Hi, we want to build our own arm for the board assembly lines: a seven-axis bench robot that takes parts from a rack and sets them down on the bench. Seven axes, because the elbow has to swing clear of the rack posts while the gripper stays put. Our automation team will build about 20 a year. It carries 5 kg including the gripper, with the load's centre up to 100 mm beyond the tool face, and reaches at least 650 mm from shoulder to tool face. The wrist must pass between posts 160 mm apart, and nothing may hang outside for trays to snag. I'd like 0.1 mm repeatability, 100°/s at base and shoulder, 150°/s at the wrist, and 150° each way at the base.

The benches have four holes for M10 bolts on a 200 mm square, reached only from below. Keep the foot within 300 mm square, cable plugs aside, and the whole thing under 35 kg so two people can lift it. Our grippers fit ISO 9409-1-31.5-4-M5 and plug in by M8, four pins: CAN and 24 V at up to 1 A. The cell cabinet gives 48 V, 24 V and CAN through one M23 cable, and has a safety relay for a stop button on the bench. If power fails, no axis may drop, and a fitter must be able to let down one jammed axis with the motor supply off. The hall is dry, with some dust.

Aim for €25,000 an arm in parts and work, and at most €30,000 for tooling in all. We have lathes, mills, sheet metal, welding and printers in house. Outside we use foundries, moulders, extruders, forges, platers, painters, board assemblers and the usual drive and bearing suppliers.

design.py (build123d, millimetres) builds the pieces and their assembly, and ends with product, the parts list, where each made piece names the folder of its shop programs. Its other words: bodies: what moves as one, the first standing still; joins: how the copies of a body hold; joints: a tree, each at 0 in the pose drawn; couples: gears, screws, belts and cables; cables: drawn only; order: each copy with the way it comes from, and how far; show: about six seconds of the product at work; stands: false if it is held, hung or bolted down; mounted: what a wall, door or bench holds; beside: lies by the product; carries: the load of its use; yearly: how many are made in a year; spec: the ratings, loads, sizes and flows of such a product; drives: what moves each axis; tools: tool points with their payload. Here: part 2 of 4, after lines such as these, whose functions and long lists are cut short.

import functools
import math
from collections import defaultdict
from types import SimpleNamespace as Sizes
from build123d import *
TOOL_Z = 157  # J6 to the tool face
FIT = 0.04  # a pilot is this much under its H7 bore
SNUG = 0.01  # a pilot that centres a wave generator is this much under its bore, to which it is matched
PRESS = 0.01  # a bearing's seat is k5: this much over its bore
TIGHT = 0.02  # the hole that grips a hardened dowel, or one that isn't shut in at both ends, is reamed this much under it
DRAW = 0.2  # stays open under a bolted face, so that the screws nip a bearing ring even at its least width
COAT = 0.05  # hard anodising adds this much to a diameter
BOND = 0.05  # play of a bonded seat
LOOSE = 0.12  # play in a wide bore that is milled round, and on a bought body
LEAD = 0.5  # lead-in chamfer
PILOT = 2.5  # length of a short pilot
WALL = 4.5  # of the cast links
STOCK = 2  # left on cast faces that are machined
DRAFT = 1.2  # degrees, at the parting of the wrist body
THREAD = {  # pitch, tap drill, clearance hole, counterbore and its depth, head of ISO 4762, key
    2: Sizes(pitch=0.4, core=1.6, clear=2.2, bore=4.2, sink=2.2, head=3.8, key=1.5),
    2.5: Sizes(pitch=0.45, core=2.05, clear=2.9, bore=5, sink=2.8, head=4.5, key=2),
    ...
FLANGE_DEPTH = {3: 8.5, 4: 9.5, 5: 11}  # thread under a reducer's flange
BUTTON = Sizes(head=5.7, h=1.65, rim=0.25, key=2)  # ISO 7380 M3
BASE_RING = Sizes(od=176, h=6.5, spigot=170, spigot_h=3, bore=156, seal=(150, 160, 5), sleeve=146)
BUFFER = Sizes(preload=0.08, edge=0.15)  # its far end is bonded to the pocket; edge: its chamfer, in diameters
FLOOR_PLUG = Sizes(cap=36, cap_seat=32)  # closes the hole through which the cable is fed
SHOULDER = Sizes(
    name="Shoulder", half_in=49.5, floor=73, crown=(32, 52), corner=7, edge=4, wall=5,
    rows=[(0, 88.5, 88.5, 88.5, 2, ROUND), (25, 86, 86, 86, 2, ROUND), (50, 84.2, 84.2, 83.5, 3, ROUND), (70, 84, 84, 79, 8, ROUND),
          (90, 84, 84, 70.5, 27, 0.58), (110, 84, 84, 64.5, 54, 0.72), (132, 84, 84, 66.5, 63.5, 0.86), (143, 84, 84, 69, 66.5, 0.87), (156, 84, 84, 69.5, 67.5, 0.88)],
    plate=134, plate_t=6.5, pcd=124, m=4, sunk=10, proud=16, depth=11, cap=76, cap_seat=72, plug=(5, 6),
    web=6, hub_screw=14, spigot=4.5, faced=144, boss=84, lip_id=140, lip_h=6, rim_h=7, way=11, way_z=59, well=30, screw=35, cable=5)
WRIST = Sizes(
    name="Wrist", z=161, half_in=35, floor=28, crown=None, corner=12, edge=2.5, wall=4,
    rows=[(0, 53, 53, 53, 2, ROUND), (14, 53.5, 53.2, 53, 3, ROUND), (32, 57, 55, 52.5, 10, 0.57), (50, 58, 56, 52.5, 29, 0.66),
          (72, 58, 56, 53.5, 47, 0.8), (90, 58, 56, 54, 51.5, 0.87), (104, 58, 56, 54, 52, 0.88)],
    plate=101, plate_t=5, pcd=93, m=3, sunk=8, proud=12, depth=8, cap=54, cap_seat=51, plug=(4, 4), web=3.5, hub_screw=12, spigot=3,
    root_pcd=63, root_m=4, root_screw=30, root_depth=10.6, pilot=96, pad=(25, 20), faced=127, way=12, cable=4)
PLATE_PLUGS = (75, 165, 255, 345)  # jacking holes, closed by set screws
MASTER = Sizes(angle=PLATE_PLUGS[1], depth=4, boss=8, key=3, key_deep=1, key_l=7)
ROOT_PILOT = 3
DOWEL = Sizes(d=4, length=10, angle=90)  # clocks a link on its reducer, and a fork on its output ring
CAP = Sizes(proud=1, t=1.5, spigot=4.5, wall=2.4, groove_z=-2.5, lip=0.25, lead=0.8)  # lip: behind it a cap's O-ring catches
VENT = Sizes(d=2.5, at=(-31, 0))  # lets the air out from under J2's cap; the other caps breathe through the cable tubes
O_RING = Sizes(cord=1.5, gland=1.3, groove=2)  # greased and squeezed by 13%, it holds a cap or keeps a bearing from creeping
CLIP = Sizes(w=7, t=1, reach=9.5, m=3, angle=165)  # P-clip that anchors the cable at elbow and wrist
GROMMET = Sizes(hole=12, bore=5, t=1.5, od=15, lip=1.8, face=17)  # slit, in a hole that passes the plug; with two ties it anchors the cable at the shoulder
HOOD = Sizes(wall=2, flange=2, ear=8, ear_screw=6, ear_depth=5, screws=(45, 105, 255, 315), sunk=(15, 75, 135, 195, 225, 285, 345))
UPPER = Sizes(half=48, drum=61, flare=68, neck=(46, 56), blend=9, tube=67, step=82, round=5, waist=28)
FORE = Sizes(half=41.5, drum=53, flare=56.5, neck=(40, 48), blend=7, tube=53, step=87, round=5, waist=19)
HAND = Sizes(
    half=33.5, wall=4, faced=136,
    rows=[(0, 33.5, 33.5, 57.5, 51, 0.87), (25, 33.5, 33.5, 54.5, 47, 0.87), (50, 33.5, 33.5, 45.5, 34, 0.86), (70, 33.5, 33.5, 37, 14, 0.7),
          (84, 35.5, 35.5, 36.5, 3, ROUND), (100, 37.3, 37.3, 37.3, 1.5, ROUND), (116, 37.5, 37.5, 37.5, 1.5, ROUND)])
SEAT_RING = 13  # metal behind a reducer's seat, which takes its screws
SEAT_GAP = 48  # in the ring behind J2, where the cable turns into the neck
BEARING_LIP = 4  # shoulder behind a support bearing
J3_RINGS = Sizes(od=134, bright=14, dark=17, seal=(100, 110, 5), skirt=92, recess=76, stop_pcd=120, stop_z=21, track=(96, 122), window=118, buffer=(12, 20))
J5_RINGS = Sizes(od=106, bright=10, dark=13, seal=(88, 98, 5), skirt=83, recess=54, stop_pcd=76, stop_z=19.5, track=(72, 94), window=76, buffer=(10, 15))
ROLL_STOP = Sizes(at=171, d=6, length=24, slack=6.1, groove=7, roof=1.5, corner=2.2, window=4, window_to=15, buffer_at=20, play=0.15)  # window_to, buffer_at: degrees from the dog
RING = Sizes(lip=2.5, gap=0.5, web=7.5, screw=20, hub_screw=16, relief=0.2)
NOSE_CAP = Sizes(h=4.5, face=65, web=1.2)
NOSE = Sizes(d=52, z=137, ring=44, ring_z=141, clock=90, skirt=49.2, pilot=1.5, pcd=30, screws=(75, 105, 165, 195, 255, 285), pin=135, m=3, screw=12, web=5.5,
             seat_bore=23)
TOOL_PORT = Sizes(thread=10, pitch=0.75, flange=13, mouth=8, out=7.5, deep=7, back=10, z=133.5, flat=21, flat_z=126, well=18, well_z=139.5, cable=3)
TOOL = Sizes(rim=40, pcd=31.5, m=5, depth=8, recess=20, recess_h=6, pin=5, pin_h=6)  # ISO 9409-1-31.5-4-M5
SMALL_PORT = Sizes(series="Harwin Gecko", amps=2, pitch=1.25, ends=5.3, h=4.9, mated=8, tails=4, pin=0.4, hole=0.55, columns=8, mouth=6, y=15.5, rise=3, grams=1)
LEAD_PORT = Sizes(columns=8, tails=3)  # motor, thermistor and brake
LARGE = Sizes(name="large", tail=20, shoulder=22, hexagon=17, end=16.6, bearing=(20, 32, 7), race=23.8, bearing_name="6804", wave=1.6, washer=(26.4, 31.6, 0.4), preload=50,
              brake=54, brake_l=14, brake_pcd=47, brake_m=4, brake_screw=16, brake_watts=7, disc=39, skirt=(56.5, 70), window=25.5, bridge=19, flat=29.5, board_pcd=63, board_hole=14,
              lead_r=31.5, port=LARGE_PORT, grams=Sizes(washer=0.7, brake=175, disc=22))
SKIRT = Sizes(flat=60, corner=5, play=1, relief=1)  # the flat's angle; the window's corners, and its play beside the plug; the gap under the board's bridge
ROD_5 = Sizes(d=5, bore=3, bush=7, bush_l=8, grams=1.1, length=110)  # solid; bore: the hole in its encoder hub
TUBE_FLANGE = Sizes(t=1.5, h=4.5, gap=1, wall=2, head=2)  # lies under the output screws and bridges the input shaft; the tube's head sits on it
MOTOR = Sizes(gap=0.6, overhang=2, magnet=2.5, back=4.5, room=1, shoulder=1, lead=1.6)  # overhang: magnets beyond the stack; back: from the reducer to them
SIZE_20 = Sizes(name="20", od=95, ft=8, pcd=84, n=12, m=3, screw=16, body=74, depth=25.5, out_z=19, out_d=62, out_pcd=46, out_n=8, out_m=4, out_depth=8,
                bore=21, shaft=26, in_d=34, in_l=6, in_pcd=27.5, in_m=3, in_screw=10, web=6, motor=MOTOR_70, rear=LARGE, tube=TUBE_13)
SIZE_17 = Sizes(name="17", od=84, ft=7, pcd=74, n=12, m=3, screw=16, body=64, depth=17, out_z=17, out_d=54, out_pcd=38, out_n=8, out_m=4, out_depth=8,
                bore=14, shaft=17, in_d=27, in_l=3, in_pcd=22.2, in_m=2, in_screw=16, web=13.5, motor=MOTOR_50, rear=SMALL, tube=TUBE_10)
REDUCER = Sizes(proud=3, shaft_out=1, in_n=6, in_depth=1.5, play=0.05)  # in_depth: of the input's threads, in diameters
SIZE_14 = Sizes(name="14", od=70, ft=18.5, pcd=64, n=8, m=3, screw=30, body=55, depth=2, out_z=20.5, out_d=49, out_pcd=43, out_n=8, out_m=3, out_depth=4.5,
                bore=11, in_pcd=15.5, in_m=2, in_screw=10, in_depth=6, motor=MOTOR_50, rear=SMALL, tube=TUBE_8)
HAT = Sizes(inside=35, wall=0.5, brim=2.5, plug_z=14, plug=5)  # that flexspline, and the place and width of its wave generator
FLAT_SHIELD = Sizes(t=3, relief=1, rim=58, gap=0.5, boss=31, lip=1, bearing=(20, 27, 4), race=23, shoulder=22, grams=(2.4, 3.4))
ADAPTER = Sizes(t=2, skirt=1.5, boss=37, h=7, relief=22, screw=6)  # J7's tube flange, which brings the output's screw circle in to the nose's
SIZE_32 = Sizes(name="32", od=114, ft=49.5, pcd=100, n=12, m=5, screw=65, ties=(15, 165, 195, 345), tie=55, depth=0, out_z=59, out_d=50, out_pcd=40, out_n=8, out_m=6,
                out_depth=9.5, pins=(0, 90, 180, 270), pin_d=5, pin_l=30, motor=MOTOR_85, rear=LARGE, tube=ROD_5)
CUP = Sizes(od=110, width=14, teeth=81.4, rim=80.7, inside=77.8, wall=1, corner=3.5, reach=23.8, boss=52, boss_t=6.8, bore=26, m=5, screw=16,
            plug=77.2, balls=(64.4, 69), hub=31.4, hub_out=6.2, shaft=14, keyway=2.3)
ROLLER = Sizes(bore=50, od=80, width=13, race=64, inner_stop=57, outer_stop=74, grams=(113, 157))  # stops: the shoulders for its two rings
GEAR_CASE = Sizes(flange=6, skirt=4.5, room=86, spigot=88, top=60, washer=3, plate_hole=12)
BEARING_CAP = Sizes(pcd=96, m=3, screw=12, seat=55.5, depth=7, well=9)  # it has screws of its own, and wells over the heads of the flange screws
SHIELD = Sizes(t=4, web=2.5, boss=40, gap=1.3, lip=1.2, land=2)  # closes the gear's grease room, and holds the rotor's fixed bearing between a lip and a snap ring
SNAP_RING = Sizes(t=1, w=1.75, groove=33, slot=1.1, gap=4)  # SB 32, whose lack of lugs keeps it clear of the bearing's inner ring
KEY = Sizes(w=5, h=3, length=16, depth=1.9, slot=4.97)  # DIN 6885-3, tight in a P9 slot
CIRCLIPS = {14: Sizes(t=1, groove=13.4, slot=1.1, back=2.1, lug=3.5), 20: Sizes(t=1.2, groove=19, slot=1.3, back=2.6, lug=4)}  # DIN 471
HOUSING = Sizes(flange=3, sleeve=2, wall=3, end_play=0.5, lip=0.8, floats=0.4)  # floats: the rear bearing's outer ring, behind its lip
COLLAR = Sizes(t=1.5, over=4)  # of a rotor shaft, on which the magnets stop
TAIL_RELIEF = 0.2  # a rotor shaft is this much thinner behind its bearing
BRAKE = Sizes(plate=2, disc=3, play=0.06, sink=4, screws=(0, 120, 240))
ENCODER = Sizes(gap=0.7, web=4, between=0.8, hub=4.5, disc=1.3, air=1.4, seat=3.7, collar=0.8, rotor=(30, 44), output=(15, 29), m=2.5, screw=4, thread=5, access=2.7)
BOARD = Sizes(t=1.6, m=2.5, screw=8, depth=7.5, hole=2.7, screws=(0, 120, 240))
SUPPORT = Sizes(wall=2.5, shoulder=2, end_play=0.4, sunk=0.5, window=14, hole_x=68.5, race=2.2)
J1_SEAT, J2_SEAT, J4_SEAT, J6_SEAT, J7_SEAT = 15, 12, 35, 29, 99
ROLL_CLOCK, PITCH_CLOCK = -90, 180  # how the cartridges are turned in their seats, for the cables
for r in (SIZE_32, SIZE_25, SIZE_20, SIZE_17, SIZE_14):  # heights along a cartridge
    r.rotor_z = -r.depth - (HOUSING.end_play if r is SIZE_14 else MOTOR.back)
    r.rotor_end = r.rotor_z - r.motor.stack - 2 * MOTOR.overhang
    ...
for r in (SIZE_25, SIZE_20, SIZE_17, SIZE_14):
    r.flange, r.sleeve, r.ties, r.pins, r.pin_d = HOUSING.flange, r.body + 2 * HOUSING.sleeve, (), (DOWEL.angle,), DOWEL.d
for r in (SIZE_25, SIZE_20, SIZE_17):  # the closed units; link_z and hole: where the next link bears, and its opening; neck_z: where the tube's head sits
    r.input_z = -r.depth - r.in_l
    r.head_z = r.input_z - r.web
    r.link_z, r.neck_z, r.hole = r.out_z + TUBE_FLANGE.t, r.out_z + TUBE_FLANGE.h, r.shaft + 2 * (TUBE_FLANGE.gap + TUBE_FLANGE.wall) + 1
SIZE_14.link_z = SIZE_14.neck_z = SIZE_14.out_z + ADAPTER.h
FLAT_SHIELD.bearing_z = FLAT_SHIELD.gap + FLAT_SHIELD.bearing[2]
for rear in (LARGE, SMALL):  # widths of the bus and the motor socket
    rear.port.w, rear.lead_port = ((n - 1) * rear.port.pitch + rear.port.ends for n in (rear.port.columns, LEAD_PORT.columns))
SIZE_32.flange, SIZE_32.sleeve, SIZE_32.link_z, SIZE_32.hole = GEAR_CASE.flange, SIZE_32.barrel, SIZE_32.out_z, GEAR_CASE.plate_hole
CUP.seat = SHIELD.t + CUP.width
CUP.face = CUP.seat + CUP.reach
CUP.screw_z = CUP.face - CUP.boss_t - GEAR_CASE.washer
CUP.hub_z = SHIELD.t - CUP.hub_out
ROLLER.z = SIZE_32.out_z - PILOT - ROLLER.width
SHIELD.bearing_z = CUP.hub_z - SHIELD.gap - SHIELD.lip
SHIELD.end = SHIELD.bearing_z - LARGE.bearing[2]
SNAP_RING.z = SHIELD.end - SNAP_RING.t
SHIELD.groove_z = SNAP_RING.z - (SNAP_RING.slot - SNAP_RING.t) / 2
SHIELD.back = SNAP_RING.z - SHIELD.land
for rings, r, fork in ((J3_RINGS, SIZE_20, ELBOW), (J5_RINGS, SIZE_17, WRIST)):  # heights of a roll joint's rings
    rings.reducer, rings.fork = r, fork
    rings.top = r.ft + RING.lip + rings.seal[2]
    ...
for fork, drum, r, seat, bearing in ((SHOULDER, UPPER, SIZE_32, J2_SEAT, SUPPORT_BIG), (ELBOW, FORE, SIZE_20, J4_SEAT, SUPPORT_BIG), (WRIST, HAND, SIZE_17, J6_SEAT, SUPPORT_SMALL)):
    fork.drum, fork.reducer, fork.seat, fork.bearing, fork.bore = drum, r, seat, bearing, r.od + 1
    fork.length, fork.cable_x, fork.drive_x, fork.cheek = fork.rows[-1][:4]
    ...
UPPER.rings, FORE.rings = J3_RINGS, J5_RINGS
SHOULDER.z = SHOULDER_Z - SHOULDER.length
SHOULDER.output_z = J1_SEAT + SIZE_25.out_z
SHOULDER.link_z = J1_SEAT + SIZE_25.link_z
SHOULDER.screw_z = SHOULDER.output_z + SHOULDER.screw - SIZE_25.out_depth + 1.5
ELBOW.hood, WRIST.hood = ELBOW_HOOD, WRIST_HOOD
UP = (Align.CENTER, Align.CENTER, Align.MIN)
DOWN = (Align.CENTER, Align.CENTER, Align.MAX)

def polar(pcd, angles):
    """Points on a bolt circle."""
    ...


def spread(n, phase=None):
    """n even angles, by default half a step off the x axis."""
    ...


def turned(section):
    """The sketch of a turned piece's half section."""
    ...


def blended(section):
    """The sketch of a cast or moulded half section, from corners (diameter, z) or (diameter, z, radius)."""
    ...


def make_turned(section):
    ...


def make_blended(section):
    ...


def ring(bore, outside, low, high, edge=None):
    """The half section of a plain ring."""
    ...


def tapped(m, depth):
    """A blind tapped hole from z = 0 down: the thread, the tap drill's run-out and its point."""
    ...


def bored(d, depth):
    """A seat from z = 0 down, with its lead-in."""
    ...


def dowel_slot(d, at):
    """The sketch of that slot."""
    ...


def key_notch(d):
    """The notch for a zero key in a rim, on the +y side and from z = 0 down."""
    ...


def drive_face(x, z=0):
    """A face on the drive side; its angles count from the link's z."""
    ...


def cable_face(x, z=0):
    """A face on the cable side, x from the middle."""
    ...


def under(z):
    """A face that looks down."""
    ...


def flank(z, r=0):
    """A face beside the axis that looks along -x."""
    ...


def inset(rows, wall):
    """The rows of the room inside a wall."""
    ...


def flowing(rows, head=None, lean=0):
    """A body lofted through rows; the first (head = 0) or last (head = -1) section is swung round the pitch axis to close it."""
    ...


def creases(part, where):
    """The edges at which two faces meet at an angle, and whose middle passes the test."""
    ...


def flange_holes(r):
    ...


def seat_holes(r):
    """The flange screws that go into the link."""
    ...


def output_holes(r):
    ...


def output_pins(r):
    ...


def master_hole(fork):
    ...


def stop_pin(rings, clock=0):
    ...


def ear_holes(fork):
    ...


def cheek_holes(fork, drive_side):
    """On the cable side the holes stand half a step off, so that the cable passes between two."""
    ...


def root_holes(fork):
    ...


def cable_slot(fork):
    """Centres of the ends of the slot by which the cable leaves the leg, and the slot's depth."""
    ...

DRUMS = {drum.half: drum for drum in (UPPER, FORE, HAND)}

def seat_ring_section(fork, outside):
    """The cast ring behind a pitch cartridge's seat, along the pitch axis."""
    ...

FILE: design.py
def drum_room_section(drum, inside):
    """The cored room round a pitch cartridge, along the pitch axis."""
    fork = drum.fork
    (bore, front), _, (mouth, seat), _ = seat_ring_section(fork, fork.reducer.od - 2 * STOCK)
    lip, back = fork.bearing[1] - 2 * SUPPORT.wall, fork.bearing_x + fork.bearing[2] + BEARING_LIP
    return [(0, -drum.half), (lip, -drum.half), (lip, back), (inside, back + 3), (inside, front, 3), (bore, front), (bore, seat), (mouth, seat), (mouth, drum.half), (0, drum.half)]


@functools.cache
def arm_skin(half):
    """The outer body of the upper arm or forearm: a drum with flared ends, a neck and the tube of the next roll joint."""
    arm = DRUMS[half]
    flare = [(0, half), (2 * arm.flare, half), (2 * arm.flare, half - 6, 6), (2 * arm.drum - 0.6, half - 20), (0, half - 20)]
    with BuildPart() as skin:
        Cylinder(arm.drum, 4 * half, rotation=(0, 90, 0))
        with BuildSketch():
            Ellipse(*arm.neck)
        extrude(amount=arm.step + 10)
        fillet(skin.edges(Select.NEW), arm.blend)
        revolve(blended([(0, arm.step - 3), (2 * arm.tube, arm.step, arm.round), (2 * arm.tube, arm.rings.end), (0, arm.rings.end)]), Axis.Z)
        fillet(creases(skin.part, lambda p: abs(p.Z - arm.step) < 3), 3)
        for face in (drive_face, cable_face):
            with Locations(face(0)):
                add(make_blended(flare))
            with Locations(face(half)):
                Cylinder(arm.fork.cheek + 3, 2 * half, align=UP, mode=Mode.SUBTRACT)
    return skin.part


@functools.cache
def arm_room(half):
    """The cored hollow of drum, neck and tube."""
    arm = DRUMS[half]
    r, end = arm.rings.reducer, arm.rings.end
    inside, bore, seat = 2 * (arm.tube - WALL), r.sleeve - 2 * STOCK, arm.rings.seat - HOUSING.flange
    wide, deep = (a - WALL - 1 for a in arm.neck)
    boss = r.pcd + 3 * r.m
    with BuildPart() as room:
        with Locations(drive_face(0)):
            add(make_blended(drum_room_section(arm, 2 * (arm.drum - WALL))))
        for z, x in ((arm.drum / 3, arm.waist - 6), (arm.drum - 9, arm.waist), (arm.drum + 4, wide), (arm.step + 10, wide)):
            with BuildSketch(Plane.XY.offset(z)):
                Ellipse(x, deep)
        loft(ruled=True)
        revolve(blended([(0, arm.step + WALL - 2), (inside, arm.step + WALL + 1, 4), (inside, seat - WALL - 1, 3), (boss, seat - WALL - 1, 2),
                         (boss, seat - SEAT_RING), (bore, seat - SEAT_RING), (bore, end), (0, end)]), Axis.Z)
        if arm is UPPER:  # J2's seat lies under the neck, and reaches into it from both sides
            with BuildPart(mode=Mode.SUBTRACT):
                with Locations(drive_face(0)):
                    add(make_turned(seat_ring_section(arm.fork, 2 * (arm.drum - WALL) + 1)))
                Box(2 * half, SEAT_GAP, arm.drum, align=UP, mode=Mode.SUBTRACT)
    return room.part


@functools.cache
def hand_skin():
    return flowing(HAND.rows, head=0, lean=math.tan(math.radians(DRAFT)))


@functools.cache
def hand_room():
    """The cored hollow of the wrist body."""
    r, fork, port = SIZE_14, WRIST, SMALL_PORT
    front, back = fork.seat - HOUSING.flange - SEAT_RING + 2, fork.bearing_x + fork.bearing[2] + BEARING_LIP
    with BuildPart() as room:
        add(flowing(inset(HAND.rows[:-2], HAND.wall), head=0))
        with Locations(drive_face(front)):
            Cylinder(fork.reducer.od / 2 + 3, HAND.half, align=UP, mode=Mode.SUBTRACT)
        with Locations(drive_face(back)):
            Cylinder(fork.bearing[1] / 2 + HAND.wall, HAND.half, align=DOWN, mode=Mode.SUBTRACT)
        with Locations(drive_face(0)):
            Cylinder(fork.reducer.sleeve / 2 - STOCK, 2 * HAND.half)
        with Locations(drive_face(back + 1)):
            Cylinder(fork.bearing[1] / 2 - SUPPORT.wall, back + 1 + HAND.half, align=DOWN)
        with Locations((0, 0, HAND.rows[-1][0])):
            Cylinder(r.sleeve / 2 - STOCK, HAND.rows[-1][0] / 2, align=DOWN)
        with Locations(drive_face(HAND.half)), Locations(*master_hole(fork)):
            Cylinder(MASTER.boss / 2, MASTER.depth + HAND.wall + 1, align=DOWN, mode=Mode.SUBTRACT)
        with Locations(Pos(0, 0, J7_SEAT + r.board_z - BOARD.t - 1) * Rot(0, 0, ROLL_CLOCK)):  # room for the J7 board, its sockets and its screws
            with Locations((0, 0, -1)):
                Cylinder(r.rear.skirt[1] / 2 + 0.8, 2 * HAND.wall + 1, align=UP)
            Box(3 * (port.mated + port.tails), 2 * port.y + port.w + 2, 2 * port.rise, align=DOWN)
            with Locations(*board_holes(r.rear)):
                Cylinder(THREAD[BOARD.m].head / 2 + 1, BOARD.m, align=DOWN)
    return room.part


def flange_bore(r):
    """The counterbore round a cartridge's flange; at J7 it holds the reducer and its end shield in line."""
    return r.od if r is SIZE_14 else r.od + 0.4


def make_drum(drum, skin, room, r, seat, end):
    """A drum with the seats of its pitch cartridge, its support bearing and the roll cartridge r."""
    fork = drum.fork
    with BuildPart() as body:
        add(skin)
        add(room, mode=Mode.SUBTRACT)
        for unit, mouth, deep, long in ((fork.reducer, drive_face(drum.half), drum.half - fork.seat + fork.reducer.flange, SEAT_RING + 1),
                                        (r, Plane.XY.offset(end), end - seat + HOUSING.flange, NOSE.seat_bore if drum is HAND else SEAT_RING + 1)):
            with Locations(mouth):
                if unit is SIZE_14:
                    add(bored(flange_bore(unit), deep), mode=Mode.SUBTRACT)
                else:
                    Cylinder(flange_bore(unit) / 2, deep, align=DOWN, mode=Mode.SUBTRACT)
                with Locations((0, 0, -deep)):
                    add(bored(unit.sleeve, long), mode=Mode.SUBTRACT)
                    with Locations(*seat_holes(unit)):
                        add(tapped(unit.m, FLANGE_DEPTH[unit.m]), mode=Mode.SUBTRACT)
        with Locations(cable_face(drum.half)):
            add(bored(fork.bearing[1] + LOOSE, SUPPORT.sunk + fork.bearing[2]), mode=Mode.SUBTRACT)
        with Locations(drive_face(drum.half)), Locations(*master_hole(fork)):
            Cylinder(fork.master / 2, MASTER.depth, align=DOWN, mode=Mode.SUBTRACT)
        if drum is not HAND:
            with Locations((0, 0, seat + drum.rings.pin_z)), Locations(*stop_pin(drum.rings, ROLL_CLOCK)):
                Cylinder(ROLL_STOP.slack / 2, ROLL_STOP.length, align=UP, mode=Mode.SUBTRACT)
    return body.part


def make_upper_arm():
    return make_drum(UPPER, arm_skin(UPPER.half), arm_room(UPPER.half), SIZE_20, J3_RINGS.seat, J3_RINGS.end)


def make_forearm():
    return make_drum(FORE, arm_skin(FORE.half), arm_room(FORE.half), SIZE_17, J5_RINGS.seat, J5_RINGS.end)


def make_wrist_body():
    return make_drum(HAND, hand_skin(), hand_room(), SIZE_14, J7_SEAT, HAND.rows[-1][0])


# ================================================================ plates, rings and covers
def base_ring_section():
    base, seal, low = BASE_RING, BASE_RING.seal, RING.relief - BASE_RING.spigot_h
    return [(base.bore, low), (base.spigot - LOOSE, low, LEAD), (base.spigot - LOOSE, 0), (base.od, 0), (base.od, base.h, LEAD),
            (seal[1], base.h, LEAD), (seal[1], base.h - seal[2]), (base.bore, base.h - seal[2])]


def make_base_ring():
    return make_turned(base_ring_section())


def seal_sleeve_section():
    bore, track, low = BASE_RING.sleeve, BASE_RING.seal[0], -SHOULDER.lip_h
    return [(bore, low), (track, low, 1), (track, 0), (bore, 0, 0.3)]


def make_seal_sleeve():
    """The track of the J1 seal, bonded on the shoulder's lip."""
    return make_turned(seal_sleeve_section())


def rim(fork, face, inside):
    """The outline that drive plates and support rings share: a pilot in the cheek's bore and a flange in its recess."""
    seat, pilot = face - fork.plate_t, fork.bore - (LOOSE if fork is SHOULDER else FIT)
    return [(inside, seat - fork.spigot), (pilot, seat - fork.spigot, LEAD), (pilot, seat), (fork.plate, seat), (fork.plate, face, LEAD)]


def pilot_end(r):
    """Where a link's pilot ends, from the face on which the link bears."""
    return r.out_z - PILOT - r.link_z


def cap_mouth(fork):
    """The bore that a cap goes into; a floor plug lies flat and needs no lip."""
    return fork.cap_seat - 2 * CAP.lip * (fork is not FLOOR_PLUG)


def drive_plate_section(fork):
    r, low = fork.reducer, pilot_end(fork.reducer)
    return [(r.hole, 0), (r.out_d, 0), (r.out_d, low, LEAD), (r.out_d + 6, low), *rim(fork, fork.plate_h, r.out_d + 6),
            (cap_mouth(fork), fork.plate_h, CAP.lead), (cap_mouth(fork), fork.web), (r.hole, fork.web)]


def plate_holes(fork, drive_side):
    """The holes of the sunk and of the proud screws; a hood takes four of the proud ones."""
    if drive_side or fork is SHOULDER:
        holes = cheek_holes(fork, drive_side)
        return holes[::2], holes[1::2]
    return polar(fork.pcd, HOOD.sunk), polar(fork.pcd, HOOD.screws)


def make_drive_plate(fork):
    """Ties a pitch reducer's output to the cheek, and at J2 clamps the roller bearing's inner ring; z = 0 where it bears on the output."""
    screw, (sunk, proud) = THREAD[fork.m], plate_holes(fork, True)
    with BuildPart() as plate:
        revolve(turned(drive_plate_section(fork)), Axis.Z)
        revolve(groove(fork.cap_seat, fork.plate_h + CAP.groove_z), Axis.Z, mode=Mode.SUBTRACT)
        with Locations((0, 0, fork.plate_h)):
            with Locations(*sunk):
                CounterBoreHole(screw.clear / 2, screw.bore / 2, screw.sink)
            with Locations(*proud):
                Hole(screw.clear / 2)
            with Locations(*polar(fork.pcd, PLATE_PLUGS)):
                Hole(fork.plug[0] / 2)
            with Locations(*output_holes(fork.reducer)):
                Hole(THREAD[fork.reducer.out_m].clear / 2)
        if fork is SHOULDER:
            with Locations(*output_pins(fork.reducer)):
                Hole(fork.reducer.pin_d / 2)
            with Locations(VENT.at):
                Hole(VENT.d / 2)
        else:
            extrude(dowel_slot(DOWEL.d, *output_pins(fork.reducer)), fork.web, mode=Mode.SUBTRACT)
    return plate.part


def groove(seat, z):
    """The sketch of an O-ring's groove."""
    return turned(ring(seat - 2 * O_RING.gland, seat, z - O_RING.groove / 2, z + O_RING.groove / 2))


def cap_section(fork):
    inside, ceiling, spigot = fork.cap_seat - 2 * CAP.wall, CAP.proud - CAP.t, cap_mouth(fork) - LOOSE
    return [(0, ceiling), (inside, ceiling), (inside, -CAP.spigot), (spigot, -CAP.spigot, LEAD), (spigot, 0), (fork.cap, 0), (fork.cap, CAP.proud, LEAD), (0, CAP.proud)]


def make_cap(fork):
    """Goes in by thumb and comes out with a suction cup."""
    with BuildPart() as cap:
        revolve(turned(cap_section(fork)), Axis.Z)
        revolve(groove(fork.cap_seat, CAP.groove_z), Axis.Z, mode=Mode.SUBTRACT)
    return cap.part


def support_section(fork):
    bore, _, width = fork.bearing
    inside, sleeve, end = bore - 2 * SUPPORT.wall, bore + 2 * SUPPORT.shoulder, -fork.ring_l
    mouth = [(cap_mouth(fork), 0, CAP.lead), (cap_mouth(fork), -fork.plate_t), (inside, -fork.plate_t)] if fork is SHOULDER else [(inside, 0, 1)]
    step = end + width + SUPPORT.end_play  # the reducer alone sets the drum's place along the axis
    return [(inside, end, LEAD), (bore - FIT, end, LEAD), (bore - FIT, step), (sleeve, step), *rim(fork, 0, sleeve), *mouth]


def grommet_seat():
    """The spot face on the sleeve of the shoulder's support ring."""
    inside = SHOULDER.bearing[0] / 2 - SUPPORT.wall
    return flank(SUPPORT.hole_x - SHOULDER.cable_x, inside + GROMMET.t)


def clip_hole(fork):
    return polar(fork.pcd, [CLIP.angle])


def make_support_ring(fork):
    """Slides into the thin section bearing at the far end of a drum, and lets the cable in; z = 0 on the cheek's face."""
    screw, (sunk, proud) = THREAD[fork.m], plate_holes(fork, False)
    with BuildPart() as support:
        revolve(turned(support_section(fork)), Axis.Z)
        revolve(groove(fork.bearing[0], fork.groove_z), Axis.Z, mode=Mode.SUBTRACT)
        with Locations(*sunk):
            CounterBoreHole(screw.clear / 2, screw.bore / 2, screw.sink)
        with Locations(*proud):
            Hole(screw.clear / 2)
        if fork is SHOULDER:
            revolve(groove(fork.cap_seat, CAP.groove_z), Axis.Z, mode=Mode.SUBTRACT)
            with Locations(grommet_seat()):
                Cylinder(GROMMET.face / 2, fork.plate / 2, align=UP, mode=Mode.SUBTRACT)
                Cylinder(GROMMET.hole / 2, 2 * GROMMET.t, align=DOWN, mode=Mode.SUBTRACT)
        else:
            with Locations(*clip_hole(fork)):
                Hole(screw.clear / 2)
            Box(fork.plate, fork.way, cable_slot(fork)[2], align=(Align.MAX, Align.CENTER, Align.MAX), mode=Mode.SUBTRACT)
    return support.part


def pear(z, r, reach, taper):
    """A hood's outline: a circle round the axis and a smaller one toward the root, joined by tangents."""
    touch, tail = 180 - math.degrees(math.acos(taper)), r - taper * reach
    big, small = polar(2 * r, (-touch, 0, touch)), [(x - reach, y) for x, y in polar(2 * tail, (touch, 180, -touch))]
    with BuildSketch(Plane.XY.offset(z)) as outline:
        with BuildLine():
            ThreePointArc(*big)
            Line(big[-1], small[0])
            ThreePointArc(*small)
            Line(small[-1], big[0])
        make_face()
    return outline.sketch.face()


def make_hood(fork):
    """The long cover over a cable loop; z = 0 on the cheek's face."""
    hood, wall = fork.hood, HOOD.wall
    foot, top = fork.length - hood.foot, fork.length - hood.top
    taper = (hood.r - hood.tail) / foot
    with BuildPart() as cover:
        loft([pear(0, hood.r, foot, taper), pear(hood.h, hood.r - 1, top, taper)], ruled=True)
        fillet(cover.edges().group_by(Axis.Z)[-1], hood.edge)
        if fork is WRIST:
            with Locations((0, 0, -fork.cable_x)):
                Cylinder(hood.crown, 4 * hood.r, rotation=(0, 90, 0), mode=Mode.INTERSECT)
        with BuildSketch():
            Circle(fork.plate / 2)
            with Locations((hood.ears[0], 0)):
                SlotCenterToCenter(2 * hood.ears[1], HOOD.ear, rotation=90)
            Rectangle(-hood.ears[0], 2 * hood.ears[1] + HOOD.ear, align=(Align.MAX, Align.CENTER))
        extrude(amount=HOOD.flange)
        with BuildPart(mode=Mode.SUBTRACT):
            loft([pear(0, hood.r - wall, foot - wall, taper), pear(hood.h - wall, hood.r - 1.5 - wall, top + 1, taper)], ruled=True)
            if fork is WRIST:
                with Locations((0, 0, -fork.cable_x)):
                    Cylinder(hood.crown - wall, 4 * hood.r, rotation=(0, 90, 0), mode=Mode.INTERSECT)
        with Locations(*polar(fork.pcd, HOOD.screws), *ear_holes(fork)):
            Hole(THREAD[fork.m].clear / 2)
    return cover.part


def seal_ring_section(rings):
    r, low = rings.reducer, rings.top - rings.bright
    return [(r.od, low, LEAD), (rings.od, low, 0.3), (rings.od, rings.top, 0.3), (rings.seal[1], rings.top, LEAD), (rings.seal[1], r.ft + RING.lip),
            (r.body + 1, r.ft + RING.lip), (r.body + 1, r.ft), (r.od, r.ft)]


def make_seal_ring(rings):
    """The bright ring of a roll joint: it clamps the reducer's flange and holds the lip seal; z = 0 at the reducer's seat."""
    with BuildPart() as body:
        revolve(turned(seal_ring_section(rings)), Axis.Z)
        with Locations(*flange_holes(rings.reducer)):
            Hole(THREAD[rings.reducer.m].clear / 2)
        with Locations(*stop_pin(rings)):
            Hole((ROLL_STOP.d - TIGHT) / 2)
        with Locations(Pos(0, 0, rings.top) * Rot(0, 0, -ROLL_CLOCK)):
            add(key_notch(rings.od), mode=Mode.SUBTRACT)
    return body.part


def output_ring_section(rings):
    r, pilot = rings.reducer, rings.fork.pilot - FIT
    skirt, low, face, boss = r.ft + RING.lip + RING.gap, rings.top + RING.gap, rings.face - RING.relief, rings.face + ROOT_PILOT
    return [(r.hole, r.link_z), (r.out_d, r.link_z), (r.out_d, r.out_z - PILOT, LEAD), (rings.skirt, r.out_z - PILOT), (rings.skirt, skirt), (rings.seal[0], skirt, 1),
            (rings.seal[0], low), (rings.od, low, 0.3), (rings.od, face, 0.3), (pilot, face), (pilot, boss, LEAD), (rings.recess, boss, LEAD),
            (rings.recess, r.link_z + RING.web), (r.hole, r.link_z + RING.web, 2)]


def stop_window(rings):
    """Start, middle and end of the arc in which the dog's nose moves."""
    return polar(rings.window, [90 + side * ROLL_STOP.window_to for side in (-1, 0, 1)])


def stop_track(rings, end, play=0):
    """The dog's track up to the buffers' far ends (end = 1) or their near ones (-1), which it meets squarely."""
    (inner, outer), angle = rings.track, ROLL_STOP.buffer_at
    apex = -end * (rings.buffer[1] - BUFFER.preload) / 2 / math.sin(math.radians(angle))
    with BuildSketch() as track:
        Circle(outer / 2 - play)
        Circle(inner / 2 + play, mode=Mode.SUBTRACT)
        with Locations((0, apex)):
            Polygon((0, 0), *polar(2 * rings.od, (90 - angle, 90 + angle)), align=None, mode=Mode.INTERSECT)
        fillet(track.vertices(), ROLL_STOP.corner if end > 0 else LEAD)
    return track.sketch


def dog_nose(rings):
    stop = ROLL_STOP
    with BuildSketch() as nose:
        Circle((rings.window + stop.window) / 2 - stop.play)
        Circle((rings.window - stop.window) / 2 + stop.play, mode=Mode.SUBTRACT)
        Rectangle(rings.stop_pcd * math.sin(math.radians(stop.at)) - stop.d, rings.od, align=(Align.CENTER, Align.MIN), mode=Mode.INTERSECT)
    return nose.sketch


def make_stop_dog(rings):
    """Slides in the dark ring, under the fork's pad; z = 0 on the floor of its track."""
    with BuildPart() as dog:
        extrude(stop_track(rings, -1, ROLL_STOP.play), rings.face + ROOT_PILOT - ROLL_STOP.play - rings.track_z)
        extrude(dog_nose(rings), rings.nose_z - rings.track_z)
    return dog.part


def make_output_ring(rings):
    """The dark ring of a roll joint, which ties the next fork to the reducer's output; z = 0 at the reducer's seat."""
    r, fork = rings.reducer, rings.fork
    with BuildPart() as body:
        revolve(turned(output_ring_section(rings)), Axis.Z)
        with Locations(*output_holes(r)):
            Hole(THREAD[r.out_m].clear / 2)
        with Locations(*output_pins(r)):
            Hole(DOWEL.d / 2)
        revolve(turned(ring(rings.stop_pcd - ROLL_STOP.groove, rings.stop_pcd + ROLL_STOP.groove, 0, rings.stop_z)), Axis.Z, mode=Mode.SUBTRACT)
        with BuildSketch(Plane.XY.offset(rings.track_z)):
            add(stop_track(rings, 1))
        extrude(amount=rings.dark, mode=Mode.SUBTRACT)
        with BuildSketch(Plane.XY.offset(rings.stop_z)):
            SlotArc(Edge.make_three_point_arc(*stop_window(rings)), ROLL_STOP.window)
        extrude(amount=ROLL_STOP.roof, mode=Mode.SUBTRACT)
        with Locations((0, 0, rings.top + RING.gap + MASTER.key_l)):
            add(key_notch(rings.od), mode=Mode.SUBTRACT)
        with Locations((0, 0, rings.face + ROOT_PILOT)):
            with Locations(*root_holes(fork)):
                add(tapped(fork.root_m, fork.root_depth), mode=Mode.SUBTRACT)
            with Locations(*polar(fork.root_pcd, [DOWEL.angle])):
                Cylinder(DOWEL.d / 2, DOWEL.length / 2, align=DOWN, mode=Mode.SUBTRACT)
    return body.part


def make_floor_plug():
    return make_cap(FLOOR_PLUG)


def nose_cap_section():
    r, cap, (end, half, *_) = SIZE_14, NOSE_CAP, HAND.rows[-1]
    low, bore = end + RING.relief - J7_SEAT - r.ft, r.od + LOOSE
    return [(bore, low, 0.3), (2 * half, low), (2 * half, 0), (cap.face, cap.h), (NOSE.d + 1, cap.h), (NOSE.d + 1, 0), (bore, 0)]


def make_nose_cap():
    """Lies under the J7 reducer's screws; z = 0 on the reducer's flange."""
    screw = THREAD[SIZE_14.m]
    with BuildPart() as cap:
        revolve(turned(nose_cap_section()), Axis.Z)
        with Locations((0, 0, NOSE_CAP.h)), Locations(*flange_holes(SIZE_14)):
            CounterBoreHole(screw.clear / 2, screw.bore / 2, NOSE_CAP.h - NOSE_CAP.web)
        with Locations((0, 0, NOSE_CAP.h)):  # slot for the key that sets J7's zero
            Box(MASTER.key, NOSE_CAP.face, MASTER.key_deep, align=(Align.CENTER, Align.MIN, Align.MAX), mode=Mode.SUBTRACT)
    return cap.part


NOSE_BASE = J7_SEAT + SIZE_14.link_z
NOSE_SCREWS, NOSE_PIN = polar(NOSE.pcd, NOSE.screws), polar(NOSE.pcd, [NOSE.pin])
TOOL_HOLES, TOOL_PIN = polar(TOOL.pcd, spread(4)), polar(TOOL.pcd, [0])
SOCKET_SEAT = drive_face(TOOL_PORT.flat, TOOL_PORT.z - NOSE_BASE)

def nose_section():
    """Its skirt covers the screws of the tube flange, on whose boss it is centred."""
    face, step, collar, room = (z - NOSE_BASE for z in (TOOL_Z, NOSE.z, NOSE.ring_z, TOOL_PORT.well_z))
    low = ADAPTER.t + RING.relief - ADAPTER.h
    return [(0, room), (TOOL_PORT.well, room), (TOOL_PORT.well, 0), (ADAPTER.boss, 0), (ADAPTER.boss, -NOSE.pilot, 0.3), (NOSE.skirt, -NOSE.pilot), (NOSE.skirt, low),
            (NOSE.d, low), (NOSE.d, step, LEAD), (NOSE.ring, step), (NOSE.ring, collar, LEAD), (TOOL.rim - 0.02, collar), (TOOL.rim - 0.02, face, 1),
            (TOOL.recess, face, LEAD), (TOOL.recess, face - TOOL.recess_h), (0, face - TOOL.recess_h)]


def make_tool_nose():
    """The tool flange, ISO 9409-1-31.5-4-M5; z = 0 where it bears on J7's tube flange."""
    screw, face, port = THREAD[NOSE.m], TOOL_Z - NOSE_BASE, TOOL_PORT
    with BuildPart() as nose:
        revolve(turned(nose_section()), Axis.Z)
        with Locations((0, 0, face)):
            with Locations(*NOSE_SCREWS):
                CounterBoreHole(screw.clear / 2, screw.bore / 2, face - NOSE.web)
            with Locations(*TOOL_HOLES):
                add(tapped(TOOL.m, TOOL.depth), mode=Mode.SUBTRACT)
            with Locations(*TOOL_PIN):
                Cylinder(TOOL.pin / 2, TOOL.pin_h, align=DOWN, mode=Mode.SUBTRACT)
        with Locations(*NOSE_PIN):
            Cylinder(DOWEL.d / 2, DOWEL.length / 2, align=UP, mode=Mode.SUBTRACT)
        with Locations((port.flat, 0, port.flat_z - NOSE_BASE)):
            Box(NOSE.d, NOSE.d, face, align=(Align.MIN, Align.CENTER, Align.MIN), mode=Mode.SUBTRACT)
        with Locations(SOCKET_SEAT):
            Cylinder(port.thread / 2, port.flat, align=DOWN, mode=Mode.SUBTRACT)
        with Locations(Pos(0, 0, NOSE.ring_z - NOSE_BASE) * Rot(0, 0, ROLL_CLOCK - NOSE.clock)):
            add(key_notch(NOSE.d), mode=Mode.SUBTRACT)
    return nose.part


# ================================================================ joint cartridges
def housing_section(r):
    rear, sleeve, step = r.rear, r.sleeve - FIT, -r.depth - HOUSING.end_play
    stator, room, lip, back = r.motor.od + BOND, r.motor.od - 2 * MOTOR.shoulder, r.wall_z - HOUSING.lip, r.wall_z - HOUSING.wall
    if r is SIZE_32:
        front = [(stator, 0, LEAD), (CUP.od - SNUG, 0, LEAD), (CUP.od - SNUG, -r.flange), (sleeve, -r.flange), (sleeve, back, LEAD), (rear.skirt[1], back)]
    else:
        waist = [(r.barrel, back, LEAD), (rear.skirt[1], back)] if r.barrel > rear.skirt[1] else []
        front = [(stator, step, LEAD), (r.body, step), (r.body, 0, LEAD), (r.od - FIT, 0), (r.od - FIT, -r.flange), (sleeve, -r.flange),
                 (sleeve, step - HOUSING.wall, LEAD), (r.barrel, step - HOUSING.wall), *waist]
    return [*front, (rear.skirt[1], r.board_z, LEAD), (rear.skirt[0], r.board_z, LEAD), (rear.skirt[0], r.brake_z), (rear.bearing[1], r.brake_z, LEAD), (rear.bearing[1], lip),
            (rear.bearing[1] - 3, lip), (rear.bearing[1] - 3, r.wall_z), (room, r.wall_z), (room, r.stack_end), (stator, r.stack_end)]


def brake_holes(rear):
    return polar(rear.brake_pcd, BRAKE.screws)


def board_holes(rear):
    return polar(rear.board_pcd, BOARD.screws)


def input_holes(r):
    return polar(r.in_pcd, spread(REDUCER.in_n))


def make_motor_housing(r):
    """Holds stator, rear bearing, brake and board behind a reducer. Drawn off the shaft, it takes the bearing with it."""
    rear = r.rear
    with BuildPart() as housing:
        revolve(turned(housing_section(r)), Axis.Z)
        with Locations(*seat_holes(r)):
            Hole(THREAD[r.m].clear / 2, r.flange)
        if r.ties:
            with Locations(*polar(r.pcd, r.ties)):
                Hole(r.m / 2, r.flange)
        if r is J5_RINGS.reducer:
            with Locations(*stop_pin(J5_RINGS)):
                Hole(ROLL_STOP.d / 2, r.flange)
        with Locations((0, 0, r.wall_z)), Locations(*brake_holes(rear)):
            Cylinder(rear.brake_m / 2, r.wall_z - r.brake_z, align=DOWN, mode=Mode.SUBTRACT)
        with BuildSketch(Plane.XY.offset(r.board_z)), Locations((-rear.window, 0)):
            RectangleRounded(r.od, rear.lead_port + 2 * SKIRT.play, SKIRT.corner, align=(Align.MAX, Align.CENTER))
        extrude(amount=r.wall_z + MOTOR.room - r.board_z, mode=Mode.SUBTRACT)
        with BuildSketch(Plane.XY.offset(r.board_z)), PolarLocations(rear.flat, 1, SKIRT.flat):
            Rectangle(r.od, r.od, align=(Align.MIN, Align.CENTER))
        extrude(amount=r.wall_z - HOUSING.wall - r.board_z, mode=Mode.SUBTRACT)
        with Locations((-rear.bridge, 0, r.board_z)):
            Box(r.od, r.od, SKIRT.relief, align=(Align.MAX, Align.CENTER, Align.MIN), mode=Mode.SUBTRACT)
        with Locations(under(r.board_z)), Locations(*board_holes(rear)):
            add(tapped(BOARD.m, BOARD.depth), mode=Mode.SUBTRACT)
    return housing.part


SHAFT_GROOVES = ((CUP.shaft, CUP.seat), (LARGE.tail, SHIELD.bearing_z))  # J2: circlips in front of the wave generator and of the fixed bearing
KEY_Z = (CUP.hub_z + CUP.seat) / 2


def shaft_section(r):
    """z = 0 at the front of the magnets."""
    rear, bore, hub, seat = r.rear, r.tube.bush, r.motor.bore - FIT, r.bearing_z - r.rear.bearing[2]
    journal, thin, end = rear.tail + PRESS, rear.tail - TAIL_RELIEF, rear.end - FIT / 2
    if r is SIZE_32:  # the magnets overhang their hub, and the shield's bearing lies inside them
        tip, neck, collar, back = CUP.seat + PILOT, CUP.shaft - SNUG, r.motor.bore + COLLAR.over, r.rotor_end - COLLAR.t
        front = [(bore, tip), (neck, tip, LEAD), (neck, CUP.hub_z), (rear.tail - FIT, CUP.hub_z, 0.3), (rear.tail - FIT, SHIELD.bearing_z), (journal, SHIELD.bearing_z - LEAD),
                 (journal, SHIELD.end), (rear.shoulder, SHIELD.end), (rear.shoulder, SHIELD.back - 1), (hub, SHIELD.back - 1, LEAD), (hub, r.rotor_end), (collar, r.rotor_end),
                 (collar, back), (rear.shoulder, back)]
    elif r is SIZE_14:  # it runs on through the shield's bearing and carries the wave generator
        s, way, tip, collar, spigot = FLAT_SHIELD, r.tube.d + 1, HAT.plug_z + HAT.plug, r.motor.bore + COLLAR.over, r.bore - SNUG
        seat_end, fit, neck = r.ring_z + r.tube.bush_l + LEAD, s.bearing[0] + PRESS, s.bearing[0] - TAIL_RELIEF
        front = [(bore, seat_end), (way, seat_end), (way, tip), (spigot, tip, 0.2), (spigot, HAT.plug_z), (neck, HAT.plug_z, 0.2), (neck, s.bearing_z), (fit, s.bearing_z - LEAD),
                 (fit, s.gap), (s.shoulder, s.gap), (s.shoulder, r.rotor_z + COLLAR.t), (collar, r.rotor_z + COLLAR.t), (collar, r.rotor_z), (hub, r.rotor_z),
                 (hub, r.rotor_end, 0.3), (rear.shoulder, r.rotor_end)]
    else:
        tip, collar = -r.depth - HOUSING.end_play, max(r.motor.bore, r.in_d) + COLLAR.over
        front = [(bore, r.input_z), (r.in_d, r.input_z), (r.in_d, tip, LEAD), (collar, tip), (collar, r.rotor_z), (hub, r.rotor_z), (hub, r.rotor_end, 0.3), (rear.shoulder, r.rotor_end)]
    tail = [(rear.shoulder, r.bearing_z), (journal, r.bearing_z), (journal, seat + LEAD), (thin, seat), (thin, r.ring_z, LEAD), (end, r.ring_z), (end, r.tail_z, 0.2), (bore, r.tail_z, 0.2)]
    return [(d, z - r.rotor_z, *edge) for d, z, *edge in front + tail]


def make_rotor_shaft(r):
    screw, face = THREAD[r.in_m], r.bearing_z - r.rotor_z
    with BuildPart() as shaft:
        add(bare_shaft(r))
        with Locations(under(face)), Locations(*input_holes(r)):
            CounterBoreHole(screw.clear / 2, screw.bore / 2, r.head_z - r.bearing_z, r.input_z - r.bearing_z)
    return shaft.part


def bare_shaft(r):
    """Turned, with the hexagon that drives the brake disc."""
    with BuildPart() as shaft:
        revolve(turned(shaft_section(r)), Axis.Z)
        with BuildSketch(Plane.XY.offset(r.brake_z - r.rotor_z)):
            Circle(r.rear.tail)
            RegularPolygon(r.rear.hexagon / 2, 6, major_radius=False, mode=Mode.SUBTRACT)
        extrude(amount=r.tail_z - r.brake_z, mode=Mode.SUBTRACT)
    return shaft.part


def make_keyed_shaft():
    r = SIZE_32
    with BuildPart() as shaft:
        add(bare_shaft(r))
        for d, z in SHAFT_GROOVES:
            revolve(turned(ring(CIRCLIPS[d].groove, d + 1, z - r.rotor_z, z - r.rotor_z + CIRCLIPS[d].slot)), Axis.Z, mode=Mode.SUBTRACT)
        with BuildSketch(flank(KEY_Z - r.rotor_z, CUP.shaft / 2)):
            SlotOverall(KEY.length, KEY.slot, rotation=90)
        extrude(amount=-KEY.depth, mode=Mode.SUBTRACT)
    return shaft.part


def make_long_shaft():
    r = SIZE_14
    with BuildPart() as shaft:
        add(bare_shaft(r))
        with Locations((0, 0, HAT.plug_z - r.rotor_z)), Locations(*input_holes(r)):
            add(tapped(r.in_m, r.in_depth), mode=Mode.SUBTRACT)
    return shaft.part


BOSS_HOLES, CAP_SCREWS = output_holes(SIZE_32), polar(BEARING_CAP.pcd, spread(SIZE_32.n, 0))


def gear_housing_section():
    case, od, top = GEAR_CASE, SIZE_32.od, ROLLER.z + ROLLER.width - DRAW
    return [(CUP.od, -case.skirt, LEAD), (od, -case.skirt, LEAD), (od, SIZE_32.ft), (case.spigot - FIT, SIZE_32.ft), (case.spigot - FIT, top, LEAD), (ROLLER.od, top, LEAD),
            (ROLLER.od, ROLLER.z), (ROLLER.outer_stop, ROLLER.z), (ROLLER.outer_stop, ROLLER.z - 1.2), (case.room, CUP.face - CUP.corner), (case.room, CUP.seat), (CUP.od, CUP.seat)]


def bearing_cap_section():
    case, od, lip, face = GEAR_CASE, SIZE_32.od, ROLLER.z + ROLLER.width, SIZE_32.ft + DRAW
    return [(case.spigot, face, LEAD), (od, face), (od, case.top, LEAD), (ROLLER.outer_stop, case.top, LEAD), (ROLLER.outer_stop, lip), (case.spigot, lip)]


def end_shield_section():
    s, seat, well, floor = SHIELD, LARGE.bearing[1] - PRESS, CUP.hub + 2 * SHIELD.gap, CUP.hub_z - SHIELD.gap
    return [(seat, s.back, LEAD), (s.boss, s.back, LEAD), (s.boss, 0), (CUP.od - SNUG, 0), (CUP.od - SNUG, s.t, LEAD), (GEAR_CASE.room, s.t), (GEAR_CASE.room, s.web),
            (well, s.web), (well, floor), (LARGE.bearing[1] - 3, floor), (LARGE.bearing[1] - 3, s.bearing_z), (seat, s.bearing_z)]


def make_gear_ring(section):
    """A ring of J2 that the flange screws pass through."""
    with BuildPart() as body:
        revolve(turned(section), Axis.Z)
        with Locations(*flange_holes(SIZE_32)):
            Hole(THREAD[SIZE_32.m].clear / 2)
    return body.part


def make_end_shield():
    with BuildPart() as shield:
        add(make_gear_ring(end_shield_section()))
        revolve(turned(ring(LARGE.tail, SNAP_RING.groove, SHIELD.groove_z, SHIELD.groove_z + SNAP_RING.slot)), Axis.Z, mode=Mode.SUBTRACT)
    return shield.part


def make_gear_housing():
    """Holds J2's motor housing, end shield, circular spline and roller bearing in line."""
    with BuildPart() as housing:
        add(make_gear_ring(gear_housing_section()))
        with Locations((0, 0, SIZE_32.ft)), Locations(*CAP_SCREWS):
            add(tapped(BEARING_CAP.m, BEARING_CAP.depth), mode=Mode.SUBTRACT)
    return housing.part


def make_bearing_cap():
    """Bears on the split outer ring of J2's roller bearing alone, and clamps it."""
    screw = THREAD[BEARING_CAP.m]
    with BuildPart() as cap:
        revolve(turned(bearing_cap_section()), Axis.Z)
        with Locations(*flange_holes(SIZE_32)):
            Hole(BEARING_CAP.well / 2)
        with Locations((0, 0, GEAR_CASE.top)), Locations(*CAP_SCREWS):
            CounterBoreHole(screw.clear / 2, screw.bore / 2, GEAR_CASE.top - BEARING_CAP.seat)
    return cap.part


def output_hub_section():
    r, low, journal, pilot, face = SIZE_32, CUP.screw_z + LEAD, ROLLER.bore + PRESS, CUP.bore - FIT / 2, SIZE_32.out_z - DRAW
    return [(0, low), (pilot, low, LEAD), (pilot, CUP.face), (CUP.boss, CUP.face), (ROLLER.inner_stop, CUP.face + LEAD), (ROLLER.inner_stop, ROLLER.z), (journal, ROLLER.z),
            (journal, r.out_z - PILOT - LEAD), (r.out_d - FIT, r.out_z - PILOT), (r.out_d - FIT, face, LEAD), (0, face)]


def make_output_hub():
    """J2's output: the flexspline is screwed to its rear, and the drive plate's screws draw the roller bearing's inner ring against its collar."""
    r = SIZE_32
    with BuildPart() as hub:
        revolve(turned(output_hub_section()), Axis.Z)
        Cylinder(ROD_5.d / 2, r.tube_z + ROD_5.length, align=UP, mode=Mode.SUBTRACT)
        with Locations((0, 0, r.out_z - DRAW)):
            with Locations(*BOSS_HOLES):  # each is tapped from both ends
                CounterBoreHole(CUP.m / 2, r.out_m / 2, r.out_depth)
            with Locations(*output_pins(r)):
                Hole((r.pin_d - TIGHT) / 2)
    return hub.part


def boss_washer_section():
    return ring(CUP.bore, CUP.boss - 1, 0, GEAR_CASE.washer, 0.3)


def make_boss_washer():
    """Spreads the load of the flexspline's screws."""
    with BuildPart() as washer:
        revolve(turned(boss_washer_section()), Axis.Z)
        with Locations(*BOSS_HOLES):
            Hole(THREAD[CUP.m].clear / 2)
    return washer.part


def flat_shield_section():
    r, s, seat, lip = SIZE_14, FLAT_SHIELD, FLAT_SHIELD.bearing[1] - PRESS, FLAT_SHIELD.bearing[1] - 2 * FLAT_SHIELD.lip
    top, rim, spigot = s.bearing_z + s.lip, r.od - SNUG, r.body - SNUG
    return [(seat, s.gap, 0.3), (r.motor.od, s.gap), (r.motor.od, -r.depth), (spigot, -r.depth, 0.3), (spigot, 0), (rim, 0), (rim, s.t, 0.3), (s.boss, s.t),
            (s.boss, top, 0.3), (lip, top), (lip, s.bearing_z), (seat, s.bearing_z)]


def make_flat_shield():
    """Closes J7's grease room and holds the rotor's fixed bearing; a relief lets the flexspline's diaphragm work."""
    s = FLAT_SHIELD
    with BuildPart() as shield:
        revolve(turned(flat_shield_section()), Axis.Z)
        revolve(turned(ring(s.boss, s.rim, s.t - s.relief, s.t)), Axis.Z, mode=Mode.SUBTRACT)
        with Locations(*flange_holes(SIZE_14)):
            Hole(THREAD[SIZE_14.m].clear / 2)
    return shield.part


def adapter_section():
    r, a = SIZE_14, ADAPTER
    return [(r.tube.d, TUBE_FLANGE.t), (a.relief, TUBE_FLANGE.t), (a.relief, 0), (r.out_d, 0), (r.out_d, -a.skirt, 0.3), (NOSE.d, -a.skirt), (NOSE.d, a.t, 0.3),
            (a.boss - FIT, a.t), (a.boss - FIT, a.h, 0.3), (r.tube.d, a.h, 0.3)]


def make_adapter():
    """J7's tube flange, which also carries the nose; z = 0 on the output."""
    with BuildPart() as flange:
        revolve(turned(adapter_section()), Axis.Z)
        with Locations(*output_holes(SIZE_14)):
            Hole(THREAD[SIZE_14.out_m].clear / 2)
        with Locations(*NOSE_SCREWS):
            Hole(NOSE.m / 2)
        with Locations(*NOSE_PIN):
            Hole((DOWEL.d - TIGHT) / 2)
    return flange.part


def tube_flange_section(r):
    size, relief = TUBE_FLANGE, r.shaft + 2 * TUBE_FLANGE.gap
    return [(r.tube.d, size.t), (relief, size.t), (relief, 0), (r.out_d - FIT, 0), (r.out_d - FIT, size.t), (relief + 2 * size.wall, size.t),
            (relief + 2 * size.wall, size.h, LEAD), (r.tube.d, size.h, 0.3)]


def make_tube_flange(r):
    """Ties the cable tube to a hollow unit's output; z = 0 on the output."""
    with BuildPart() as flange:
        revolve(turned(tube_flange_section(r)), Axis.Z)
        with Locations(*output_holes(r)):
            Hole(THREAD[r.out_m].clear / 2)
        with Locations(*output_pins(r)):
            Hole(DOWEL.d / 2)
    return flange.part


def tube_section(r):
    """Turns with the output: it shields the cable from the rotor and carries the output's encoder."""
    tube, neck = r.tube, r.neck_z
    stem, head, top = tube.d - FIT - COAT, tube.d + 2 * TUBE_FLANGE.head, neck + TUBE_FLANGE.head
    return [(tube.bore, r.tube_z, 0.3), (stem, r.tube_z, 0.2), (stem, neck), (head, neck, 0.3), (head, top), (tube.bore, top, 1.5)]


def make_cable_tube(r):
    return make_turned(tube_section(r))


def rotor_hub_section(shaft):
    """A cup that hangs below z = 0, round the output's hub."""
    e, (inside, disc) = ENCODER, ENCODER.rotor
    seat, outside = -e.web - e.between - e.hub, disc + 2 * e.collar
    return [(shaft, 0, 0.2), (outside, 0, 0.3), (outside, seat - e.collar), (disc + BOND, seat - e.collar, 0.3), (disc + BOND, seat), (inside + 1, seat), (inside + 1, -e.web), (shaft, -e.web)]


def tube_hub_section(tube):
    e, (spigot, outside) = ENCODER, ENCODER.output
    return [(tube.d, 0, 0.3), (outside, 0, 0.3), (outside, -e.hub), (spigot - BOND, -e.hub), (spigot - BOND, -e.hub - e.collar, 0.3), (tube.bore, -e.hub - e.collar, 1),
            (tube.bore, -e.seat), (tube.d, -e.seat)]


def make_encoder_hub(section, shaft, cup=False):
    """Carries a disc. The cup has a second hole, through which a key reaches the inner hub's set screw."""
    e = ENCODER
    with BuildPart() as hub:
        revolve(turned(section), Axis.Z)
        with Locations(flank(-e.web / 2)):
            Cylinder(e.m / 2, e.rotor[1], align=UP, mode=Mode.SUBTRACT)
        with Locations(flank(-e.web / 2, shaft / 2 + e.thread)), Locations(*key_holes(cup)):
            Cylinder(e.access / 2, e.rotor[1], align=UP, mode=Mode.SUBTRACT)
    return hub.part


def key_holes(cup):
    return [(0, 0), (0, ENCODER.web + ENCODER.between)] if cup else [(0, 0)]


def make_rotor_hub(rear):
    return make_encoder_hub(rotor_hub_section(rear.end), rear.end, cup=True)


def make_tube_hub(tube):
    return make_encoder_hub(tube_hub_section(tube), tube.d)


def make_drive_board(rear):
    port = rear.port
    with BuildPart() as board:
        with BuildSketch():
            Circle(rear.skirt[1] / 2)
            with PolarLocations(rear.flat, 1, -SKIRT.flat):
                Rectangle(*rear.skirt, align=(Align.MIN, Align.CENTER), mode=Mode.SUBTRACT)
            Circle(rear.board_hole / 2, mode=Mode.SUBTRACT)
            with Locations(*board_holes(rear)):
                Circle(BOARD.hole / 2, mode=Mode.SUBTRACT)
            with Locations((-rear.lead_r, 0)), GridLocations(port.pitch, port.pitch, 2, LEAD_PORT.columns):
                Circle(port.hole / 2, mode=Mode.SUBTRACT)
        extrude(amount=BOARD.t)
    return board.part


# ================================================================ bought parts
def make_screw(m, length, button=False):
    """ISO 4762, or ISO 7380 with a button head."""
    size = THREAD[m]
    high, key = (BUTTON.h, BUTTON.key) if button else (m, size.key)
    head = [(BUTTON.head, 0), (BUTTON.head, BUTTON.rim), (0.8 * BUTTON.head, 0.7 * high), (m, high)] if button else [(size.head, 0), (size.head, high, 0.1 * m)]
    with BuildPart() as screw:
        revolve(turned([(0, -length), (m, -length, 0.12 * m), (m, 0), *head, (0, high)]), Axis.Z)
        with BuildSketch(Plane.XY.offset(high)):
            RegularPolygon(key / 2, 6, major_radius=False)
        extrude(amount=-0.55 * high, mode=Mode.SUBTRACT)
    return screw.part


def make_set_screw(m, length):
    with BuildPart() as screw:
        revolve(turned([(0, -length), (m, -length, 0.12 * m), (m, 0), (0, 0)]), Axis.Z)
        with BuildSketch():
            RegularPolygon(m / 4, 6, major_radius=False)
        extrude(amount=-0.4 * length, mode=Mode.SUBTRACT)
    return screw.part


def make_dowel(d, length):
    return make_turned([(0, 0), (d, 0, 0.1 * d), (d, length, 0.1 * d), (0, length)])


def output_foot(r):
    return r.out_z - r.out_depth - 3


def make_reducer_housing(r):
    body, top, play = r.body - FIT, r.out_z - REDUCER.proud, 2 * REDUCER.play
    with BuildPart() as housing:
        revolve(turned([(r.in_d + play, -r.depth), (body, -r.depth, LEAD), (body, 0), (r.od - FIT, 0), (r.od - FIT, r.ft, 0.3), (body, r.ft), (body, top, 0.3),
                        (r.out_d + play, top), (r.out_d + play, output_foot(r) - REDUCER.play), (r.in_d + play, output_foot(r) - REDUCER.play)]), Axis.Z)
        with Locations(*flange_holes(r)):
            Hole(THREAD[r.m].clear / 2)
        if r is J5_RINGS.reducer:  # reamed to order, for the stop pin
            with Locations(*stop_pin(J5_RINGS)):
                Hole(ROLL_STOP.d / 2)
    return housing.part


def make_reducer_output(r):
    with BuildPart() as output:
        revolve(turned(ring(r.shaft + 2 * REDUCER.play, r.out_d - FIT, output_foot(r), r.out_z, 0.3)), Axis.Z)
        with Locations((0, 0, r.out_z)):
            with Locations(*output_holes(r)):
                Cylinder(r.out_m / 2, r.out_depth, align=DOWN, mode=Mode.SUBTRACT)
            with Locations(*output_pins(r)):
                Cylinder((DOWEL.d - TIGHT) / 2, DOWEL.length / 2, align=DOWN, mode=Mode.SUBTRACT)
    return output.part


def make_reducer_input(r):
    """The hollow shaft, which runs right through the unit."""
    step, top = output_foot(r) - 0.5, r.out_z + REDUCER.shaft_out
    with BuildPart() as shaft:
        revolve(turned([(r.bore, r.input_z, 0.3), (r.in_d - FIT, r.input_z, 0.3), (r.in_d - FIT, step), (r.shaft, step), (r.shaft, top, 0.3), (r.bore, top, 0.3)]), Axis.Z)
        with Locations((0, 0, r.input_z)), Locations(*input_holes(r)):
            Cylinder(r.in_m / 2, REDUCER.in_depth * r.in_m, align=UP, mode=Mode.SUBTRACT)
    return shaft.part


def make_flat_housing():
    """The outer ring of J7's unit, with the flexspline that is fixed to it."""
    r, low, top, outside, race = SIZE_14, FLAT_SHIELD.t, HAT.plug_z + HAT.plug, HAT.inside + 2 * HAT.wall, SIZE_14.out_d + 2 * REDUCER.play
    with BuildPart() as housing:
        revolve(turned([(HAT.inside, low), (r.od - SNUG, low, 0.3), (r.od - SNUG, r.ft, 0.3), (race, r.ft), (race, low + HAT.wall), (outside, low + HAT.wall), (outside, top),
                        (HAT.inside, top)]), Axis.Z)
        with Locations(*flange_holes(r)):
            Hole(THREAD[r.m].clear / 2)
    return housing.part


def make_flat_output():
    r = SIZE_14
    with BuildPart() as output:
        revolve(turned(ring(HAT.inside + 2 * (HAT.wall + REDUCER.play), r.out_d - FIT, FLAT_SHIELD.t + HAT.brim, r.out_z, 0.3)), Axis.Z)
        with Locations((0, 0, r.out_z)), Locations(*output_holes(r)):
            Cylinder(r.out_m / 2, r.out_depth, align=DOWN, mode=Mode.SUBTRACT)
    return output.part


def make_flat_input():
    """J7's wave generator, drilled to order."""
    with BuildPart() as plug:
        revolve(turned(ring(SIZE_14.bore, HAT.inside - 2 * REDUCER.play, HAT.plug_z, HAT.plug_z + HAT.plug, LEAD)), Axis.Z)
        with Locations(*input_holes(SIZE_14)):
            Hole(THREAD[SIZE_14.in_m].clear / 2)
    return plug.part


def make_circular_spline():
    """The fine teeth of the cup set are drawn as smooth faces"""
    return make_gear_ring(ring(CUP.teeth, CUP.od - SNUG, SHIELD.t, CUP.seat, LEAD))
